A regional training agency buys by tender for its technical colleges. Students there build small camera quadcopters, fly them through video goggles in halls and over dry grass, crash them, and repair them between lessons. The agency needs a bare frame for a 2 inch first-person-view (FPV) quadcopter. The colleges already hold the other equipment, so the frame must take it as it is.

The motors, sizes 1206 to 1404, have four M2 threads on a 9 mm circle and a shaft clip 3.5 mm across. Flight boards have M2 holes on a 20 mm square or on one of 25.5 to 26.5 mm; the video board uses the 20 mm square. The camera weighs up to 10 g, is 14 mm wide and has two M2 threads a side, 16 mm apart. Motor vibration must not spoil its picture. The GPS module, from 16 x 12 x 4.6 to 17 x 12.5 x 5 mm, needs open sky. The video antenna has a 4.5 mm stem. Two receiver antennas in 3 mm tubes should stand nearly at right angles to each other. The battery is up to 50 mm long and is held by a 10 mm strap. Students open the frame with a 1.5 mm hex key.

| Item | Target or limit |
|---|---|
| Quantity | 500 a year for four years |
| Price, tooling included | 45 dollars a frame at most |
| Motor diagonal | 98 mm |
| Gap round the 50.8 mm propellers | 2.5 mm at least |
| Frame mass | 30 g at most |
| Equipment carried | 83 g (craft about 105 g) |
| Storage cell for the bare frame | 125 x 110 x 42 mm |
| Hard landing, even on one arm | 21 N |
| Crash knock on one arm | 50 N |
| Camera's upward aim | adjustable from 20 to 28 degrees |

# The design

## What a bad landing does

The finished craft weighs about 105 g. A landing at 20 times its weight gives 0.105 x 9.81 x 20 = 21 N. On four feet that is 5 N each, but a student will also land on one corner, so one arm must take all 21 N. The crash knock of 50 N is harder still, and it pulls against the price.

## Fitting a camera between the propellers

A square motor layout on a 98 mm diagonal has sides of 69.3 mm. Its blade tips would come within 9.2 mm of the centreline. The camera is 14 mm wide, and with a soft mount and a wall on each side it needs 9.75 mm. The blades would hit the walls.

I therefore set the motors 55 mm apart lengthwise and 81 mm across. The propellers then clear each other by 55 - 50.8 = 4.2 mm, and their tips stay 15.2 mm from the centreline. The top plate is 12.3 mm wide to each side there, which leaves 2.9 mm.

## One plate for deck and arms

Separate bolted arms could be replaced singly. At two screws an arm they add eight M2 screws, about 2.5 g, plus the overlaps, and that uses up most of the margin under 30 g. I cut the deck and all four arms from one 3 mm plate. A broken arm then costs a whole bottom plate, and the student must move all four motors and the flight board to the new one. Whether that fits between lessons isn't shown; it must be timed before release.

One 3 mm strut to each motor is not enough. At its root, 21 N x 24.6 mm over a section modulus of 4.3 mm³ gives 120 MPa, about where phenolic laminate breaks. So each motor pad also gets a 3.3 mm strut at 45 degrees, which meets the deck's side at mid-length. With both struts I estimate 65 to 90 MPa, still to be tested. A 2 mm plate would multiply this by (3/2)² = 2.25 and break.

## Phenolic or carbon sheet

Carbon fibre laminate is the stronger choice and would bear the 50 N knock in the same sections. It also costs several times as much a sheet. The soft parts need four moulds, which I estimate at 27,000 dollars, or 13.50 dollars a frame over 2,000 frames. That leaves about 31 dollars for everything else, so I choose phenolic laminate for all the plates and accept weaker arms. For the bottom plate that goes too far, as the check shows.

All plates are routed flat, without moulds. The two side plates are the same part.

## Holding the camera softly at an angle

A stiff moulded cradle would need a mould of its own besides the dampers' two. Two 1.5 mm side plates do the job from sheet. They stand 16.5 mm apart, and a 1.25 mm TPU cushion on each inner face brings the gap to 14 mm.

Each cushion belongs to a grommet that snaps through the plate, so neither camera nor screw touches the laminate. The lower pair are round and form the pivot. The upper pair are drawn out by 4 mm, so the screws slide 2 mm each way on a 16 mm radius. That is 7 degrees either side of 24.

This also sets the height of the cage. At 24 degrees the camera's screws are 14.6 mm apart in height, and the upper cushions end 24.0 mm above the deck. Stock 24 mm standoffs fit exactly.

## A cage without play

Four bought aluminium standoffs, M2 x 24, join the bottom plate to a 1.5 mm top plate. The side plates have tabs in slots of both plates. The rear tabs are 5.5 mm long in slots of 5.47 mm, so they push in by thumb and stand by themselves. The shoulders are 24.05 mm apart, so the top screws pinch them.

The upper M2x5 screws reach 3.5 mm into the standoffs and the lower M2x8 screws 5 mm. All are ISO 4762 and take the 1.5 mm key.

## Battery on the roof, GPS behind it

The standoffs are 54 mm apart lengthwise. Between their 3.8 mm screw heads lie 50.2 mm, just enough for the battery. A 1.5 mm rubber pad with an engraved grip keeps the pack from sliding, and a waist in the top plate takes the strap.

A GPS module between the same screw heads would leave only about 38 mm for the pack. It goes into a tail mount behind, clear of the top plate. The frame is then 113 mm long and still fits the 125 mm storage cell. The mount's pocket slopes by 23 degrees. When the craft leans forward until the camera looks level, the module lies level too.

The same piece holds the three antennas. The receiver's tubes point 85 degrees apart and pass the propeller circles by 3.4 mm in plan.

## Soft pieces at 500 a year

Tail, feet and dampers work by being soft: they stretch, snap or give. All are TPU of 95 Shore A. Printing would avoid the moulds, but our printers run no soft filament. A shop that can print TPU should print them at this quantity.

Moulding asks for draft on the feet and tail. The dampers' lips are small enough to strip out of the mould. The tail needs three slides, and its slanted antenna sockets are drilled afterwards. The battery pad is cut from self-adhesive rubber sheet by laser and needs no tool.

## Ways for the leads

The motor wires run along the struts under tape. The camera lead passes between the front standoffs, which leave 16.2 mm. The GPS lead drops through the open floor of its pocket and runs forward between the tail's sleeves, which leave 10 mm.

The flight board sits on the deck, on either pattern. The video board hangs from four lugs of the top plate.

## Building and opening it

The standoffs are screwed to the bottom plate from below, with medium threadlocker. The tail is pushed down over the rear pair. The dampers go into the side plates from inside, and the side plates into the deck. Then come the top plate, its four screws with weak threadlocker, the pad and the feet.

To reach the boards, a student takes out the four top screws. The pad leaves them free, so it stays in place. The feet start on adhesive tape, and later the motor screws hold them.

## Check against the brief

- **Quantity:** met by choice of process. Routing and laser cutting suit 500 a year; the moulds are dear at that number.
- **Price:** not costed; sheet, routing, bought parts, moulding and assembly must be summed against the 31 dollars before release. Phenolic sheet, identical side plates and stock standoffs and screws serve it; the carbon bottom plate that the knock calls for adds to it.
- **Motor diagonal:** met, 98 mm.
- **Propeller gap:** met, 2.9 mm in plan at the top plate, the frame's tightest place.
- **Mass:** I budget 22 g. Summing the pieces gives an estimate of about 25 g, under the 30 g limit; to be weighed. Carbon and the thicker, longer pad below add about 3 g.
- **Equipment, 83 g:** met for fit, as every item has its seat. The strength under it is to be tested with the landing. The GPS module sees the sky but for a 2.4 mm hood, a small catch and the video antenna leaning over it; its reception is to be tested too.
- **Storage cell:** met, 113 x 96 x 36.5 mm, or 37.5 mm high with the thicker pad.
- **Landing, 21 N:** to be tested. The estimate for one arm is 65 to 90 MPa against about 120.
- **Crash knock, 50 N:** missed. I estimate that an arm breaks at 28 to 39 N. Carbon laminate cut to the same outline is the remedy, at a higher price. The bottom plate must change to it before release, within the 31 dollars left, and be tested with the knock; as carbon conducts, the boards' solder joints must stand clear of it.
- **Camera aim:** met, 17 to 31 degrees at the screws.
- **Vibration in the picture:** to be tested in flight.

Two more weak spots are mine. The web between the upper camera seat and the plain hole in the side plate is only 1.1 mm. The hole holds nothing, so it must be left out before release. The roof's screw heads stand 0.5 mm above the pad, so a pack longer than 50 mm needs a second layer of pad. In a crash even a 50 mm pack can be driven on to them, and a pierced lithium pack burns. Before release the pad must therefore become 3 mm thick on every frame, 1 mm above the 2 mm heads, and reach back to the rear pair. It now ends 11.5 mm short of them, so a blow on the pack's rear end could tip it on to them. The model below doesn't have any of these changes yet: it still has the phenolic bottom plate, the plain holes and the short 1.5 mm pad.

design.py (build123d, millimetres) builds the pieces and their assembly, and ends with product, the parts list, where each made piece names the folder of its shop programs. Its other words: bodies: what moves as one, the first standing still; joins: how the copies of a body hold; order: each copy with the way it comes from, and how far; carries: the load of its use; yearly: how many are made in a year; spec: the ratings, loads, sizes and flows of such a product; tools: tool points with their payload.

FILE: design.py
"""Bare frame of a 2 inch FPV quadcopter. The nose points to +x.

It has no joint, drive or electric part: the buyer adds motors, propellers, boards, camera and battery.
"""
from math import cos, radians, sin, sqrt, tan

from build123d import *


LAMINATE = "phenolic laminate"
# Tail, feet and dampers work by being soft. The printer takes no soft filament, so they are moulded, with draft and without layer lines
ELASTOMER = "TPU"  # 95 Shore A
DRAFT = 1
SLOPE = tan(radians(DRAFT))

# Heights
BOTTOM_T, TOP_T, SIDE_T = 3, 1.5, 1.5
FOOT_H, STANDOFF_L = 6, 24
DECK_Z = FOOT_H + BOTTOM_T
ROOF_Z = DECK_Z + STANDOFF_L

# Motor seats: four M2 on a 9 mm circle, for 1206 to 1404 outrunners
MOTOR_DIAGONAL, MOTOR_X = 98, 27.5
MOTOR_Y = sqrt((MOTOR_DIAGONAL / 2) ** 2 - MOTOR_X**2)
MOTORS = [(end * MOTOR_X, side * MOTOR_Y) for end in (1, -1) for side in (1, -1)]
MOTOR_PCD, MOTOR_CLIP_D, M2_HOLE = 9, 4.2, 2.2
LOBE_REACH, LOBE_R, LOBE_ANGLE, LOBE_BLEND = 7.3, 2.7, 30, 5

# Board seats: the 20 mm square, and the 25.5 to 26.5 mm square turned by 45 degrees
BOARD_SQUARE = 20
WHOOP_SQUARES = (25.5, 26.5)

# Stock M2 standoffs and their screws (ISO 4762 M2)
FRONT_POST, REAR_POST = (20, 10), (-34, 8.2)
POSTS = [(x, side * y) for x, y in (FRONT_POST, REAR_POST) for side in (1, -1)]
STANDOFF_D, STANDOFF_CHAMFER = 3.8, 0.3  # over the knurl
KNURL_STARTS, KNURL_LEAD, KNURL_DEPTH, KNURL_W = 10, 24, 0.2, 0.5
THREAD_D, THREAD_PITCH = 2, 0.4
TAP_DRILL_D = THREAD_D - THREAD_PITCH  # drilled right through
THREAD_L, THREAD_MOUTH_D = 6, 2.3
UPPER_SCREW_L, LOWER_SCREW_L = 5, 8
HEAD_D, HEAD_H, HEAD_R, HEAD_KEY, HEAD_SOCKET_H, SCREW_CHAMFER = 3.8, 2, 0.5, 1.5, 1.1, 0.2
HEAD_FLUTES, HEAD_FLUTE_W = 24, 0.16

# Camera cage, for the lens mount of a small digital video unit: 14 mm wide, two M2 a side, 16 mm apart. Places are (x, height above the deck)
CAMERA_W, CAMERA_SCREWS, CAMERA_TILT, TILT_SLOT = 14, 16, 24, 4
CUSHION_T = 1.25
SIDE_Y = CAMERA_W / 2 + CUSHION_T + SIDE_T / 2
PIVOT = (40.9, 4.1)
TILT_SCREW = (PIVOT[0] - CAMERA_SCREWS * sin(radians(CAMERA_TILT)), PIVOT[1] + CAMERA_SCREWS * cos(radians(CAMERA_TILT)))
PLAIN_HOLE, PLAIN_HOLE_D = (33.4, 12), 5

# Tabs and slots
TAB_X0, TAB_X1, NOSE_TAB_X, TAB_PROUD, TAB_LEAD = 25.6, 31.1, 35.4, 0.5, 0.4
SLOT_W = SIDE_T + 0.02  # gauged with the side plates' sheet
TAB_PRESS = 0.03  # the rear tabs are so much longer than their slots: they push in by thumb and stand by themselves
SHOULDER_H = STANDOFF_L + 0.05  # the front screws pinch the side plates between top and bottom plate
RELIEF_R, DOG_BONE_ANGLE = 0.55, 20  # at the tabs' roots and in the slots' corners

# Outlines are lists of corners (x, y, radius). Side plate: from the deck up, then down the front
SIDE_REAR_X = 22.4
SIDE_REAR = [(SIDE_REAR_X, 0, 0), (24, 5.6, 1), (28.4, 7.7, 0.8), (26.8, 17, 1), (24, 18.5, 1), (SIDE_REAR_X, SHOULDER_H, 0)]
TAB_TOP = STANDOFF_L + TOP_T + TAB_PROUD
SIDE_FRONT = [(40.1, TAB_TOP, 4.6), (42, 19.7, 0.6), (40.7, 18.2, 0.8), (42.4, 10.1, 0.8), (46.3, 8.7, 1), (49, -1.4, 5.2), (38, -BOTTOM_T, 5)]

# Left half of the nose, which both large plates share
NOSE_X = 37.5
NOSE = [(NOSE_X, 12.2, 1.4), (NOSE_X, 7.2, 0.8), (33, 4.2, 7)]

# Bottom plate
EDGE_CHAMFER = 0.4
STRUT_W, DIAGONAL_W, STRUT_X, STRUT_ROOT_Y, STRUT_ROOT_R = 3, 3.3, 28.3, 12.4, 3
STERN = (-36.5, 11.2, 2.5)
HIP, HIP_VALLEY_X, HIP_VALLEY_R = (0, 21.6, 2.6), 3.9, 2.2
WINDOW_TIP_R, WINDOW_HEEL_R = 2.4, 2.5
FRONT_WINDOW = [(STRUT_X - STRUT_W / 2, 12.4, 4), (12.5, 12.3, 3), (10.4, 13.3, 3), (6.6, 13.1, 1.8)]
REAR_WINDOW = [(STRUT_X - STRUT_W / 2, 10.7, 3.8), (14, 10.7, 4), (11.3, 13.1, 3), (8.2, 13.8, 2)]
FRONT_HEEL_X, REAR_HEEL_X = 6.2, 7.4
REAR_HOLE_X, REAR_HOLE_D = -27, 12.4
OBLONG_X, OBLONG_SIZE, OBLONG_R = -13.4, (5.7, 13), 2.5
FORK_X0, FORK_Y, FORK_W, FORK_R, TONGUE_X = 11.7, 4.1, 2.9, 1.4, 21
FORK_X1 = 29.5
VENT_W, VENT_TIP_R = 2.3, 0.4
VENT_PATHS = [  # centre lines of the S-shaped vents
    [(-6.6, 5.9, 0), (-2.6, -8.1, 0)],
    [(-2.6, -8.1, 0), (0.5, -4.2, 1.5), (-3.7, 10.7, 3.9), (3.8, 10.7, 3.5), (5.3, 8.1, 0)],
    [(1.4, 6.7, 0), (4.9, -6, 0)],
    [(6.3, 4.4, 0), (8.3, -2.2, 6), (-0.9, -12.8, 0)],
]

# Top plate
LUG_X, LUG_R = BOARD_SQUARE / 2, 2.3
LUG_CREST = LUG_X + LUG_R * sqrt(2)
TOP_RIM = [(-33.8, 3.2, 6), (-37.7, 7, 1.2), (-36.2, 11.1, 1.6), (-13.6, 9.6, 3), (-LUG_X, LUG_CREST, LUG_R), (-5.1, 8.4, 3),
           (5.1, 8.4, 3), (LUG_X, LUG_CREST, LUG_R), (12.6, 10.7, 2), (16.5, 10.8, 3), (19.4, 13, 3), (23, 12.3, 5)]
CHEVRONS = [  # x of the rear edge, x of the front edge, sweep of the tips, half span
    (-29.3, -24.8, -2.7, 5.6), (-22.2, -18.8, -2.5, 5.1), (-16.4, -13, -2.3, 4.6),
    (13, 15.3, 2.3, 4.6), (18.2, 20.6, 2.5, 5), (23.8, 26.6, 2.7, 5.3),
]
CHEVRON_R, CHEVRON_TIP_R = 4, 0.6
TOP_SLOT = (17.5, 5)

# Battery pad, for a pack up to 50 mm long, which lies between the screw heads
PAD_X, PAD_L, PAD_T = -0.6, 40, 1.5
PAD_QUARTER = [(13.2, 1.6, 4), (15, 5, 1.2), (PAD_L / 2, 5.3, 0.5), (PAD_L / 2, 9.1, 0.5), (12.8, 8.4, 3), (10.4, 7.2, 3)]
PAD_SLOT, PAD_SLOT_R = (18, 5.2), 2.2
GRIP_PITCH, GRIP_LINES, GRIP_GROOVE, GRIP_DEPTH, GRIP_ANGLES = 1.5, 27, 0.45, 0.3, (45, -45)

# Dampers
SEAT_D = 4.7  # in the side plate: the lip snaps through it by thumb
WAIST_SQUEEZE = 0.1  # how much thicker the waist is than its seat
LIP_D, LIP_T = 5.3, 1
LIP_LEAD, LIP_LEAD_L = 0.4, 0.7  # the lip's edge is a cone that starts inside the seat
ROUND_CUSHION_D, OVAL_CUSHION_D, CUSHION_R = 9.6, 9, 0.9
DAMPER_BORE = 1.8  # grips the camera's M2 screw
LIP_RINGS, CUSHION_RINGS, RING_W, RING_DEPTH = (4,), (4, 5.5, 7), 0.25, 0.1  # diameters of the fine rings on both faces

# Foot
FLANGE_T, FLANGE_REACH, FLANGE_LOBE_R = 2.2, 6.9, 2.4
CONE_D, CONE_TIP_D, CONE_TIP_R = 9.6, 6.4, 1
FOOT_HOLE_D, HEAD_ROOM_D = 2.4, 4.2  # for an M2 screw and its head
CLIP_ROOM_D, CLIP_ROOM_END_D, CLIP_ROOM_H = 4.6, 2, 4.5  # clears the motor's clip, and hollows the cone so that it gives

# Tail mount, measured from the foot of its sleeves
SLEEVE_D, SLEEVE_H, BORE_LEAD = 6.4, 20.4, 0.3
SLEEVE_BORE = STANDOFF_D - 0.15  # stretched over the knurl along its whole length
TAIL_LIFT = (STANDOFF_L - SLEEVE_H) / 2
SCALLOP_AT, SCALLOP_R = (8.1, 10), 8
GPS_L, GPS_W, GPS_H = 17, 12.5, 5  # pocket for GPS modules from 16 x 12 x 4.6 up to its own size
GPS_WALL, GPS_FLOOR, GPS_SLOPE, HEEL, HEEL_R = 1.3, 1, 23, (-29.1, 0, -0.6), 2
TRAY_L, TRAY_W, TRAY_H = GPS_L + 2 * GPS_WALL, GPS_W + 2 * GPS_WALL, GPS_H + GPS_FLOOR
HOOD_FROM, HOOD_EDGE, HOOD_T, HOOD_R, HOOD_EDGE_R = 14.3, 15.9, 2.2, 1.5, 1
CATCH_W, CATCH_TIP_W, CATCH_REACH, CATCH_T, CATCH_TIP_T = 6, 5, 1.8, 0.8, 0.5
RIB_Y, RIB_W, RIB_H = 4, 0.9, 0.6  # two ribs under the hood press the module to its floor
FLANK_R, KEEL_DEPTH, KEEL_Y = 7, 12, 3
NECK_L, NECK_H, NECK_Y, NECK_X = 14, 5.2, 4.5, -3.2
WAIST_X, WAIST_Y, WEB_Y, WEB_H = -11.3, 4.8, 9, 14.5
PASSAGE_X, PASSAGE_Y, PASSAGE_H, PASSAGE_MOUTH_H, FLOOR_X = -24.5, 6, 13.5, 15.5, -9  # the way for the GPS and antenna leads
PASSAGE_LEVELS = [(0, 3.4, 3.7), (5.5, 4.2, 5), (SLEEVE_H, 4.2, 5)]  # height, half width at its rear and at the waist
WINDOW_AT, WINDOW_SIZE, WINDOW_R = (-12.6, 4.3), (6.6, 4.3), 1.8
MAST_MOUTH, MAST_RISE, MAST_BORE, MAST_L = (-13.3, 0, 22.5), 50, 4.8, 14
MAST_SECTIONS = [8.2, 7.7, 7.8, 8.6, 9.4, 9.6]  # diameters at even steps, flush along the upper side
HORN_MOUTH, HORN_RISE, HORN_SPLAY, HORN_D, HORN_BORE, HORN_L = (-8.4, 10.8, 18.4), 30, 51, 6.4, 3.2, 10
MAST_STEM, HORN_STEM = 4.5, 3  # the video antenna's stem and the receiver's antenna tubes
SOCKET_GRIP, SOCKET_MOUTH_L, SOCKET_L = 0.2, 3, 14  # behind its mouth each bore is smaller than its antenna
DRILL_POINT = 118  # the slanted sockets are drilled after moulding
MOUTH_R, MAST_BLEND = 0.5, 2

# Planes of the tray: x runs up its slope
TRAY = Plane(Location(HEEL, (0, -GPS_SLOPE, 0)))
TRAY_SIDE = Plane(TRAY.origin, x_dir=TRAY.x_dir, z_dir=(0, -1, 0))

ON_BASE = (Align.CENTER, Align.CENTER, Align.MIN)


def outline(corners):
    """A face through corners (x, y, radius)."""
    with BuildSketch(mode=Mode.PRIVATE) as shape:
        with BuildLine():
            Polyline([corner[:2] for corner in corners], close=True)
        make_face()
        for x, y, radius in corners:
            if radius:
                fillet(shape.vertices().sort_by_distance((x, y, 0))[0], radius)
    face = shape.face()
    return face if face.normal_at().Z > 0 else -face


def both_sides(corners):
    """The corners of the left half, followed by their mirror images."""
    return corners + [(x, -y, radius) for x, y, radius in reversed(corners) if y]


def lobe_points(reach, tip_r):
    """How far from the motor axis a lobe's flanks meet, and the x and y at which two lobes meet."""
    apex = reach - tip_r + tip_r / sin(radians(LOBE_ANGLE))
    slope = tan(radians(LOBE_ANGLE))
    return apex, apex * slope / (1 + slope)


def on_diagonal(x, edge, radius):
    """A corner on the outer (1) or inner (-1) edge of the 45 degree strut."""
    return x, x + MOTOR_Y - MOTOR_X + edge * DIAGONAL_W / sqrt(2), radius


def arm_corners(end):
    """Round the front (1) or rear (-1) left motor pad."""
    apex, valley = lobe_points(LOBE_REACH, LOBE_R)
    slope = tan(radians(LOBE_ANGLE))
    inner, outer = MOTOR_X - LOBE_REACH, STRUT_X + STRUT_W / 2
    corners = [
        on_diagonal(HIP_VALLEY_X, 1, HIP_VALLEY_R),
        on_diagonal(inner, 1, LOBE_BLEND),
        (inner, MOTOR_Y + (apex - LOBE_REACH) * slope, LOBE_R),
        (MOTOR_X - valley, MOTOR_Y + valley, LOBE_BLEND),
        (MOTOR_X, MOTOR_Y + apex, LOBE_R),
        (MOTOR_X + valley, MOTOR_Y + valley, LOBE_BLEND),
        (MOTOR_X + apex, MOTOR_Y, LOBE_R),
        (outer, MOTOR_Y - (MOTOR_X + apex - outer) * slope, LOBE_BLEND),
        (outer, STRUT_ROOT_Y, STRUT_ROOT_R),
    ]
    return [(end * x, y, radius) for x, y, radius in corners][::end]


def bottom_rim():
    return outline(both_sides([STERN, *arm_corners(-1), HIP, *arm_corners(1), *NOSE]))


def top_rim():
    return outline(both_sides(TOP_RIM + NOSE))


def arm_windows():
    """The four triangles between the struts."""
    tip = on_diagonal(STRUT_X - STRUT_W / 2, -1, WINDOW_TIP_R)
    front = [tip, *FRONT_WINDOW, on_diagonal(FRONT_HEEL_X, -1, WINDOW_HEEL_R)]
    rear = [tip, *REAR_WINDOW, on_diagonal(REAR_HEEL_X, -1, WINDOW_HEEL_R)]
    return [outline([(end * x, side * y, radius) for x, y, radius in corners]) for end, corners in ((1, front), (-1, rear)) for side in (1, -1)]


def deck_openings():
    """Under the boards: two interlocking vents, a fork in front, an oblong and a round opening behind."""
    inner, outer = FORK_Y - FORK_W / 2, FORK_Y + FORK_W / 2
    fork = [(TONGUE_X, inner, OBLONG_R), (FORK_X0, inner, FORK_R), (FORK_X0, outer, FORK_R), (FORK_X1, outer, OBLONG_R)]
    with BuildSketch(mode=Mode.PRIVATE) as openings:
        for path in VENT_PATHS:
            points, radii = [Vector(x, y) for x, y, _ in path], [radius for _, _, radius in path[1:-1]]
            if radii:
                with BuildLine(mode=Mode.PRIVATE) as centre:
                    FilletPolyline(points, radius=radii)
                SlotArc(centre.wire(), VENT_W)
            else:
                SlotCenterPoint((points[0] + points[1]) / 2, points[1], VENT_W)
        fillet(sharp_corners(openings.sketch), VENT_TIP_R)
        add(outline(both_sides(fork)))
        with Locations((OBLONG_X, 0)):
            RectangleRounded(*OBLONG_SIZE, OBLONG_R)
        with Locations((REAR_HOLE_X, 0)):
            Circle(REAR_HOLE_D / 2)
    return openings.faces()


def sharp_corners(sketch):
    """The vertices at which a sketch's edges don't run on smoothly."""
    corners = []
    for vertex in sketch.vertices():
        a, b = (edge.tangent_at(vertex.center()) for edge in sketch.edges() if vertex in edge.vertices())
        if a.cross(b).length > 0.1:
            corners.append(vertex)
    return corners


def whoop_holes():
    """Short slots that take both of the larger board patterns."""
    near, far = (side / sqrt(2) for side in WHOOP_SQUARES)
    with BuildSketch(mode=Mode.PRIVATE) as holes:
        with PolarLocations((near + far) / 2, 4):
            SlotCenterToCenter(far - near, M2_HOLE)
    return holes.faces()


def tab_slots():
    """For each side plate a closed slot, and one that is open to the nose. Dog-bones let the tabs bear on flat ends."""
    rear, front, nose = TAB_X0 + TAB_PRESS / 2, TAB_X1 - TAB_PRESS / 2, NOSE_TAB_X - TAB_PRESS
    along, across = RELIEF_R * cos(radians(DOG_BONE_ANGLE)), SLOT_W / 2 - RELIEF_R * sin(radians(DOG_BONE_ANGLE))
    with BuildSketch(mode=Mode.PRIVATE) as slots:
        with Locations([(0, side * SIDE_Y) for side in (1, -1)]):
            with Locations(((rear + front) / 2, 0)):
                Rectangle(front - rear, SLOT_W)
            with Locations((nose, 0)):
                Rectangle(2 * (NOSE_X - nose), SLOT_W, align=(Align.MIN, Align.CENTER))
            with Locations([(x, y) for x in (rear + along, front - along, nose + along) for y in (across, -across)]):
                Circle(RELIEF_R)
    return slots.faces()


def top_windows():
    with BuildSketch(mode=Mode.PRIVATE) as windows:
        for rear, front, sweep, span in CHEVRONS:
            half = [(rear, 0, CHEVRON_R), (rear + sweep, span, CHEVRON_TIP_R), (front + sweep, span, CHEVRON_TIP_R), (front, 0, CHEVRON_R)]
            add(outline(both_sides(half)))
        with Locations((PAD_X, 0)):
            SlotOverall(*TOP_SLOT)
    return windows.faces()


def make_bottom_plate():
    with BuildPart() as plate:
        with BuildSketch():
            add(bottom_rim())
            add(arm_windows(), mode=Mode.SUBTRACT)
        extrude(amount=BOTTOM_T)
        chamfer(plate.edges().group_by(Axis.Z)[-1], EDGE_CHAMFER)
        with BuildSketch():
            add(deck_openings())
            add(whoop_holes())
            add(tab_slots())
        extrude(amount=BOTTOM_T, mode=Mode.SUBTRACT)
        with Locations(MOTORS):
            Hole(MOTOR_CLIP_D / 2)
            with PolarLocations(MOTOR_PCD / 2, 4):
                Hole(M2_HOLE / 2)
        with GridLocations(BOARD_SQUARE, BOARD_SQUARE, 2, 2):
            Hole(M2_HOLE / 2)
        with Locations(POSTS):
            Hole(M2_HOLE / 2)
    return plate.part


def make_top_plate():
    with BuildPart() as plate:
        with BuildSketch():
            add(top_rim())
            add(top_windows(), mode=Mode.SUBTRACT)
            add(tab_slots(), mode=Mode.SUBTRACT)
        extrude(amount=TOP_T)
        with GridLocations(BOARD_SQUARE, BOARD_SQUARE, 2, 2):
            Hole(M2_HOLE / 2)
        with Locations(POSTS):
            Hole(M2_HOLE / 2)
    return plate.part


def make_side_plate():
    """Lies flat: x as in the frame, y the height above the deck."""
    def tabs(shoulder, tip):
        return [(TAB_X0, shoulder, 0), (TAB_X0, tip, TAB_LEAD), (TAB_X1, tip, TAB_LEAD), (TAB_X1, shoulder, 0),
                (NOSE_TAB_X, shoulder, 0), (NOSE_TAB_X, tip, TAB_LEAD)]

    lower_tabs = tabs(0, -BOTTOM_T)[::-1]
    out = RELIEF_R / sqrt(2)
    with BuildPart() as plate:
        with BuildSketch():
            add(outline(SIDE_REAR + tabs(SHOULDER_H, TAB_TOP) + SIDE_FRONT + lower_tabs))
            with Locations([(x, y) for x in (TAB_X0 - out, TAB_X1 + out, NOSE_TAB_X - out) for y in (-out, SHOULDER_H + out)]):
                Circle(RELIEF_R, mode=Mode.SUBTRACT)
            with Locations(TILT_SCREW):
                SlotCenterToCenter(TILT_SLOT, SEAT_D, rotation=CAMERA_TILT, mode=Mode.SUBTRACT)
        extrude(amount=SIDE_T)
        with Locations(PIVOT):
            Hole(SEAT_D / 2)
        with Locations(PLAIN_HOLE):
            Hole(PLAIN_HOLE_D / 2)
    return plate.part


def damper(cushion_d, slot):
    """A grommet, round or drawn out by slot. The camera's face is z = 0; cushion, waist and lip follow."""
    def section(d, mode=Mode.ADD):
        return SlotCenterToCenter(slot, d, mode=mode) if slot else Circle(d / 2, mode=mode)

    with BuildPart() as grommet:
        z = 0
        for d, height in ((cushion_d, CUSHION_T), (SEAT_D + WAIST_SQUEEZE, SIDE_T), (LIP_D, LIP_T)):
            with BuildSketch(Plane.XY.offset(z)):
                section(d)
            extrude(amount=height)
            z += height
        fillet(grommet.edges().group_by(Axis.Z)[0], CUSHION_R)
        tip = grommet.faces().sort_by(Axis.Z)[-1]
        chamfer(tip.edges(), LIP_LEAD, LIP_LEAD_L, reference=tip)
        with BuildSketch():
            section(DAMPER_BORE)
        extrude(amount=z, mode=Mode.SUBTRACT)
        for face, rings in ((0, CUSHION_RINGS), (z - RING_DEPTH, LIP_RINGS)):
            for d in rings:
                with BuildSketch(Plane.XY.offset(face)):
                    section(d + RING_W)
                    section(d - RING_W, Mode.SUBTRACT)
                extrude(amount=RING_DEPTH, mode=Mode.SUBTRACT)
    return grommet.part


def make_round_damper():
    return damper(ROUND_CUSHION_D, 0)


def make_oval_damper():
    return damper(OVAL_CUSHION_D, TILT_SLOT)


def make_standoff():
    with BuildPart() as post:
        Cylinder(STANDOFF_D / 2, STANDOFF_L, align=ON_BASE)
        chamfer(post.edges().filter_by(GeomType.CIRCLE), STANDOFF_CHAMFER)
        Hole(TAP_DRILL_D / 2)
        with Locations(Plane.XY.offset(STANDOFF_L), -Plane.XY):
            CounterSinkHole(THREAD_D / 2, THREAD_MOUTH_D / 2, THREAD_L, counter_sink_angle=90)
        # Diamond knurl: a left-hand and a right-hand set of grooves
        for hand in (1, -1):
            with BuildSketch(mode=Mode.PRIVATE) as grooves:
                with PolarLocations(STANDOFF_D / 2 - KNURL_DEPTH, KNURL_STARTS, start_angle=hand * 90 / KNURL_STARTS):
                    Polygon((0, 0), (2 * KNURL_DEPTH, -KNURL_W), (2 * KNURL_DEPTH, KNURL_W), align=None)
            twist = hand * 360 * STANDOFF_L / KNURL_LEAD
            add([Solid.extrude_linear_with_rotation(face, (0, 0, 0), (0, 0, STANDOFF_L), twist) for face in grooves.faces()], mode=Mode.SUBTRACT)
    return post.part


def flange_outline(inset):
    apex, valley = lobe_points(FLANGE_REACH - inset, FLANGE_LOBE_R - inset)
    lobes = []
    for c, s in ((1, 0), (0, 1), (-1, 0), (0, -1)):
        lobes += [(c * apex, s * apex, FLANGE_LOBE_R - inset), ((c - s) * valley, (c + s) * valley, LOBE_BLEND + inset)]
    return outline(lobes)


def make_foot():
    """Lies on its flange, with the cone up."""
    cone_h = FOOT_H - FLANGE_T
    with BuildPart() as foot:
        loft([flange_outline(0), Pos(Z=FLANGE_T) * flange_outline(FLANGE_T * SLOPE)], ruled=True)
        with Locations((0, 0, FLANGE_T)):
            Cone(CONE_D / 2, CONE_TIP_D / 2, cone_h, align=ON_BASE)
        fillet(foot.edges().group_by(Axis.Z)[-1], CONE_TIP_R)
        with Locations((0, 0, FLANGE_T)):
            with PolarLocations(MOTOR_PCD / 2, 4):
                Hole(FOOT_HOLE_D / 2)
                Cone(HEAD_ROOM_D / 2, HEAD_ROOM_D / 2 + cone_h * SLOPE, cone_h, align=ON_BASE, mode=Mode.SUBTRACT)
        Cone(CLIP_ROOM_D / 2, CLIP_ROOM_END_D / 2, CLIP_ROOM_H, align=ON_BASE, mode=Mode.SUBTRACT)
    return foot.part


def pad_face():
    """An H with a slot in the middle."""
    with BuildSketch(mode=Mode.PRIVATE) as pad:
        add(outline(both_sides(PAD_QUARTER + [(-x, y, radius) for x, y, radius in reversed(PAD_QUARTER)])))
        RectangleRounded(*PAD_SLOT, PAD_SLOT_R, mode=Mode.SUBTRACT)
        with Locations([(x - PAD_X, y) for x, y in POSTS[:2]]):
            Circle(HEAD_ROOM_D / 2, mode=Mode.SUBTRACT)  # round the front screws
    return pad.face()


def make_battery_pad():
    with BuildPart() as pad:
        extrude(pad_face(), PAD_T)
        for angle in GRIP_ANGLES:
            with BuildSketch(Plane.XY.offset(PAD_T).rotated((0, 0, angle))):
                with GridLocations(0, GRIP_PITCH, 1, GRIP_LINES):
                    Rectangle(2 * PAD_L, GRIP_GROOVE)
            extrude(amount=-GRIP_DEPTH, mode=Mode.SUBTRACT)
    return pad.part


def socket_plane(mouth, rise, splay, side=1):
    """The mouth of an antenna socket; z points out of it, aft and up, and x to its lower side."""
    x, y, z = mouth
    rise, splay = radians(rise), radians(splay)
    out = Vector(-cos(splay), side * sin(splay), 0)
    up = Vector(0, 0, 1)
    return Plane((x, side * y, z), x_dir=out * sin(rise) - up * cos(rise), z_dir=out * cos(rise) + up * sin(rise))


MAST = socket_plane(MAST_MOUTH, MAST_RISE, 0)
HORNS = [socket_plane(HORN_MOUTH, HORN_RISE, HORN_SPLAY, side) for side in (1, -1)]
SOCKETS = [(MAST, MAST_BORE, MAST_STEM - SOCKET_GRIP), *((horn, HORN_BORE, HORN_STEM - SOCKET_GRIP) for horn in HORNS)]
SLEEVES = [(0, side * REAR_POST[1]) for side in (1, -1)]


def lead_passage():
    """From under the GPS pocket forward between the webs, where it has no floor."""
    with BuildPart(mode=Mode.PRIVATE) as room:
        loft([Pos(Z=z) * outline(both_sides([(PASSAGE_X, rear, 0), (WAIST_X, waist, 0), (0, PASSAGE_Y, 0)])) for z, rear, waist in PASSAGE_LEVELS], ruled=True)
        with BuildSketch(Plane.XZ):
            Polygon((PASSAGE_X, GPS_FLOOR + (FLOOR_X - PASSAGE_X) * SLOPE), (FLOOR_X, GPS_FLOOR), (FLOOR_X, 0), (0, 0),
                    (0, PASSAGE_MOUTH_H), (WAIST_X, PASSAGE_H), (PASSAGE_X, 3 * GPS_FLOOR), align=None)
        extrude(amount=TRAY_W, both=True, mode=Mode.INTERSECT)
    return room.part


def hull_section(along, height, top_y):
    """Square to the tray: upright walls, which curve in to the keel below."""
    half = [(height, top_y, HOOD_EDGE_R), (GPS_FLOOR, TRAY_W / 2, FLANK_R), (-KEEL_DEPTH, KEEL_Y, 0)]
    return Plane(TRAY.from_local_coords((along, 0, 0)), x_dir=TRAY.z_dir, z_dir=-TRAY.x_dir) * outline(both_sides(half))


def tail_body():
    """The tail mount as it leaves the mould, with its antenna sockets still shut."""
    hood_h, pocket_front = TRAY_H + HOOD_T, GPS_WALL + GPS_L
    with BuildPart() as tail:
        # The hull: a sloping tray that rises to a hood and narrows to the neck
        loft([hull_section(0, hood_h, TRAY_W / 2), hull_section(TRAY_L, hood_h, TRAY_W / 2), hull_section(TRAY_L + NECK_L, NECK_H, NECK_Y)], ruled=True)
        with BuildSketch(TRAY_SIDE):
            add(outline([(-GPS_WALL, TRAY_H, 0), (HOOD_FROM, TRAY_H, HOOD_R), (2 * HOOD_EDGE - HOOD_FROM, hood_h + HOOD_T, 0), (-GPS_WALL, hood_h + HOOD_T, 0)]))
        extrude(amount=TRAY_W, both=True, mode=Mode.SUBTRACT)
        fillet([edge for edge in tail.faces().sort_by(Axis(TRAY.origin, TRAY.x_dir))[0].edges() if abs(edge.center().Y) > 1], HEEL_R)

        # The middle socket, which flares into it
        for n, d in enumerate(MAST_SECTIONS):
            with BuildSketch(MAST.offset(-MAST_L * n / (len(MAST_SECTIONS) - 1))):
                with Locations(Location(((d - MAST_SECTIONS[0]) / 2, 0), 180)):
                    Circle(d / 2)
        loft()
        fillet(tail.edges(Select.NEW), MAST_BLEND)
        fillet(tail.faces().sort_by_distance(MAST.origin)[0].edges(), MOUTH_R)
        split(bisect_by=Plane.YZ.offset(NECK_X), keep=Keep.BOTTOM)

        # Webs, side sockets and sleeves
        extrude(outline(both_sides([(WAIST_X, WAIST_Y, 0), (0, WEB_Y, 0)])), WEB_H)
        for horn in HORNS:
            with BuildSketch(horn):
                Circle(HORN_D / 2)
            extrude(amount=-HORN_L, taper=-DRAFT)
            fillet(tail.faces().sort_by_distance(horn.origin)[0].edges(), MOUTH_R)
        split(bisect_by=Plane.XY)
        add(lead_passage(), mode=Mode.SUBTRACT)
        with BuildSketch(Plane.XY.offset(WEB_H)):
            with Locations((NECK_X, 0)):
                Rectangle(SLEEVE_D, 2 * PASSAGE_Y, align=(Align.MIN, Align.CENTER))
        extrude(amount=SLEEVE_H, mode=Mode.SUBTRACT)
        with Locations(SLEEVES):
            Cylinder(SLEEVE_D / 2, SLEEVE_H, align=ON_BASE)

        # GPS pocket, open between the hood and a catch at its rear
        with BuildSketch(TRAY_SIDE):
            Polygon((GPS_WALL, GPS_FLOOR), (pocket_front, GPS_FLOOR), (pocket_front, TRAY_H), (HOOD_EDGE, TRAY_H), (HOOD_EDGE, hood_h), (GPS_WALL, hood_h), align=None)
        extrude(amount=GPS_W / 2, both=True, mode=Mode.SUBTRACT)
        for side in (1, -1):
            with BuildSketch(TRAY_SIDE.offset(side * RIB_Y)):
                Polygon((HOOD_EDGE, TRAY_H), (HOOD_EDGE + RIB_H, TRAY_H - RIB_H), (pocket_front, TRAY_H - RIB_H), (pocket_front, TRAY_H), align=None)
            extrude(amount=RIB_W / 2, both=True)
        tip = GPS_WALL + CATCH_REACH
        with BuildPart():
            with BuildSketch(TRAY_SIDE):
                Polygon((0, TRAY_H), (tip, TRAY_H), (tip, TRAY_H + CATCH_TIP_T), (GPS_WALL, TRAY_H + CATCH_T), align=None)
            extrude(amount=CATCH_W / 2, both=True)
            with BuildSketch(TRAY.offset(TRAY_H)):
                add(outline(both_sides([(0, CATCH_W / 2, 0), (tip, CATCH_TIP_W / 2, 0)])))
            extrude(amount=CATCH_T, mode=Mode.INTERSECT)

        # Side windows, and the scallops in the sleeves
        with BuildSketch(Plane.XZ):
            with Locations(WINDOW_AT):
                RectangleRounded(*WINDOW_SIZE, WINDOW_R)
            with Locations(SCALLOP_AT):
                Circle(SCALLOP_R)
        extrude(amount=REAR_POST[1] + SLEEVE_D, both=True, mode=Mode.SUBTRACT)

        # The sleeves' bores
        with Locations(-Plane.XY):
            with Locations(SLEEVES):
                CounterSinkHole(SLEEVE_BORE / 2, SLEEVE_BORE / 2 + BORE_LEAD, SLEEVE_H, counter_sink_angle=90)
    return tail.part


def make_tail_mount():
    with BuildPart() as tail:
        add(tail_body())
        for mouth, bore, grip in SOCKETS:
            with Locations(mouth):
                Hole(bore / 2, SOCKET_MOUTH_L)
                Hole(grip / 2, SOCKET_L)
            with Locations(mouth.offset(-SOCKET_MOUTH_L)):
                step = (bore - grip) / 2 / tan(radians(DRILL_POINT / 2))
                Cone(grip / 2, bore / 2, step, align=(Align.CENTER, Align.CENTER, Align.MAX), mode=Mode.SUBTRACT)
    return tail.part


def make_screw(length):
    """ISO 4762 M2, with a knurled head."""
    with BuildPart() as screw:
        Cylinder(HEAD_D / 2, HEAD_H, align=ON_BASE)
        fillet(screw.edges().group_by(Axis.Z)[-1], HEAD_R)
        with BuildSketch():
            with PolarLocations(HEAD_D / 2, HEAD_FLUTES):
                Rectangle(HEAD_FLUTE_W, HEAD_FLUTE_W, rotation=45)
        extrude(amount=HEAD_H, mode=Mode.SUBTRACT)
        with BuildSketch():
            Circle(THREAD_D / 2)
        extrude(amount=-length)
        chamfer(screw.edges().group_by(Axis.Z)[0], SCREW_CHAMFER)
        with BuildSketch(Plane.XY.offset(HEAD_H)):
            RegularPolygon(HEAD_KEY / 2, 6, major_radius=False)
        extrude(amount=-HEAD_SOCKET_H, mode=Mode.SUBTRACT)
    return screw.part


def damper_place(centre, side):
    """On the left (1) or right (-1) side plate, with the lip outward."""
    along = (cos(radians(CAMERA_TILT)), 0, sin(radians(CAMERA_TILT)))
    return Plane((centre[0], side * CAMERA_W / 2, DECK_Z + centre[1]), x_dir=along, z_dir=(0, side, 0)).location


if __name__ == "__main__":
    side_plate, standoff, foot = make_side_plate(), make_standoff(), make_foot()
    round_damper, oval_damper = make_round_damper(), make_oval_damper()
    upper_screw, lower_screw = make_screw(UPPER_SCREW_L), make_screw(LOWER_SCREW_L)
    assembly = Compound(children=[
        Location((0, 0, FOOT_H)) * make_bottom_plate(),  # Bottom plate-1
        Location((0, 0, ROOF_Z)) * make_top_plate(),  # Top plate-1
        *[Location((0, side * SIDE_Y + SIDE_T / 2, DECK_Z), (90, 0, 0)) * side_plate for side in (1, -1)],  # Side plate
        *[damper_place(PIVOT, side) * round_damper for side in (1, -1)],  # Round damper
        *[damper_place(TILT_SCREW, side) * oval_damper for side in (1, -1)],  # Oval damper
        *[Location((x, y, DECK_Z)) * standoff for x, y in POSTS],  # Standoff
        *[Location((x, y, ROOF_Z + TOP_T)) * upper_screw for x, y in POSTS],  # Upper screw
        *[Location((x, y, FOOT_H), (180, 0, 0)) * lower_screw for x, y in POSTS],  # Lower screw
        Location((REAR_POST[0], 0, DECK_Z + TAIL_LIFT)) * make_tail_mount(),  # Tail mount-1
        *[Location((x, y, FOOT_H), (180, 0, 0)) * foot for x, y in MOTORS],  # Foot
        Location((PAD_X, 0, ROOF_Z + TOP_T)) * make_battery_pad(),  # Battery pad-1
    ])


def copies(name, count):
    return [f"{name}-{n + 1}" for n in range(count)]


UP, DOWN = [0, 0, 1], [0, 0, -1]
CARBON, RED = "#38383a plastic", "#e0202a plastic"
FRAME_GRAMS, TAKE_OFF_GRAMS = 22, 105
LANDING_N = 21  # the finished craft at 20 times its weight, over four times its thrust; all of it put on the battery pad
STANDOFF_THREADS = [{"male": False, "d": THREAD_D, "pitch": THREAD_PITCH, "from": [0, 0, mouth], "to": [0, 0, end]}
                    for mouth, end in ((0, THREAD_L), (STANDOFF_L, STANDOFF_L - THREAD_L))]

product = {
    "name": "2 inch FPV quadcopter frame, 98 mm",
    "yearly": 500,
    "pieces": {
        "Bottom plate": {"folder": "bottom_plate", "material": LAMINATE, "finish": CARBON},
        "Top plate": {"folder": "top_plate", "material": LAMINATE, "finish": CARBON},
        "Side plate": {"folder": "side_plate", "material": LAMINATE, "finish": CARBON},
        "Standoff": {"bought": f"knurled round standoff M2 x {STANDOFF_L}, female at both ends", "material": "aluminium 6061-T6", "finish": "black anodised",
                     "threads": STANDOFF_THREADS},
        "Round damper": {"folder": "round_damper", "material": ELASTOMER, "finish": RED},
        "Oval damper": {"folder": "oval_damper", "material": ELASTOMER, "finish": RED},
        "Tail mount": {"folder": "tail_mount", "material": ELASTOMER, "finish": "black plastic"},
        "Foot": {"folder": "foot", "material": ELASTOMER, "finish": "black plastic"},
        "Battery pad": {"folder": "battery_pad", "material": "rubber", "finish": "black rubber"},
        "Upper screw": {"bought": f"ISO4762 M2x{UPPER_SCREW_L}", "finish": "stainless steel"},
        "Lower screw": {"bought": f"ISO4762 M2x{LOWER_SCREW_L}", "finish": "stainless steel"},
    },
    "bodies": {"frame": ["Bottom plate-1"]},  # one rigid body: rotors and camera tilt come with the buyer's parts
    "joins": [
        *[[f"{kind} damper-{n}", f"Side plate-{n}", "snap"] for kind in ("Round", "Oval") for n in (1, 2)],
        *[["Tail mount-1", f"Standoff-{n}", "press"] for n in (3, 4)],  # the soft sleeves are stretched over the knurl
        *[[side, plate, "press"] for side in copies("Side plate", 2) for plate in ("Bottom plate-1", "Top plate-1")],
        ["Battery pad-1", "Top plate-1", "glue"],  # its self-adhesive back
        *[[foot, "Bottom plate-1", "glue"] for foot in copies("Foot", 4)],  # double-sided tape, until the motor screws hold them
    ],
    "order": [
        {"put": ["Bottom plate-1"]},
        {"put": copies("Standoff", 4), "from": UP, "travel": 10},
        {"put": copies("Lower screw", 4), "from": DOWN, "travel": 12},
        {"put": ["Tail mount-1"], "from": UP, "travel": 30},
        *[step for n, side in ((1, 1), (2, -1)) for step in (
            {"group": f"cheek {n}", "steps": [
                {"put": [f"Side plate-{n}"]},
                {"put": [f"Round damper-{n}", f"Oval damper-{n}"], "from": [0, -side, 0], "travel": 6}]},
            {"put": [f"@cheek {n}"], "from": UP, "travel": 30})],
        {"put": ["Top plate-1"], "from": UP, "travel": 10},
        {"put": copies("Upper screw", 4), "from": UP, "travel": 10},  # with weak threadlocker, as they come out for service
        {"put": ["Battery pad-1"], "from": UP, "travel": 10},
        {"put": copies("Foot", 4), "from": DOWN, "travel": 10},
    ],
    # The payload is all that the buyer adds; only the battery lies at this point
    "tools": [{"on": "Battery pad-1", "at": [PAD_X, 0, ROOF_Z + TOP_T + PAD_T], "payload_kg": (TAKE_OFF_GRAMS - FRAME_GRAMS) / 1000}],
    "carries": [{"on": ["Battery pad-1"], "newtons": LANDING_N}],
    "spec": {
        "grams": FRAME_GRAMS,
        "loads": [{"on": "Bottom plate-1", "newtons": LANDING_N, "way": UP, "at": [MOTOR_X, MOTOR_Y, FOOT_H]}],  # the same landing on one arm
        "mates": [["Bottom plate-1", f"PCD {MOTOR_PCD}"], ["Bottom plate-1", f"holes {BOARD_SQUARE}"], ["Top plate-1", f"holes {BOARD_SQUARE}"]],
    },
}
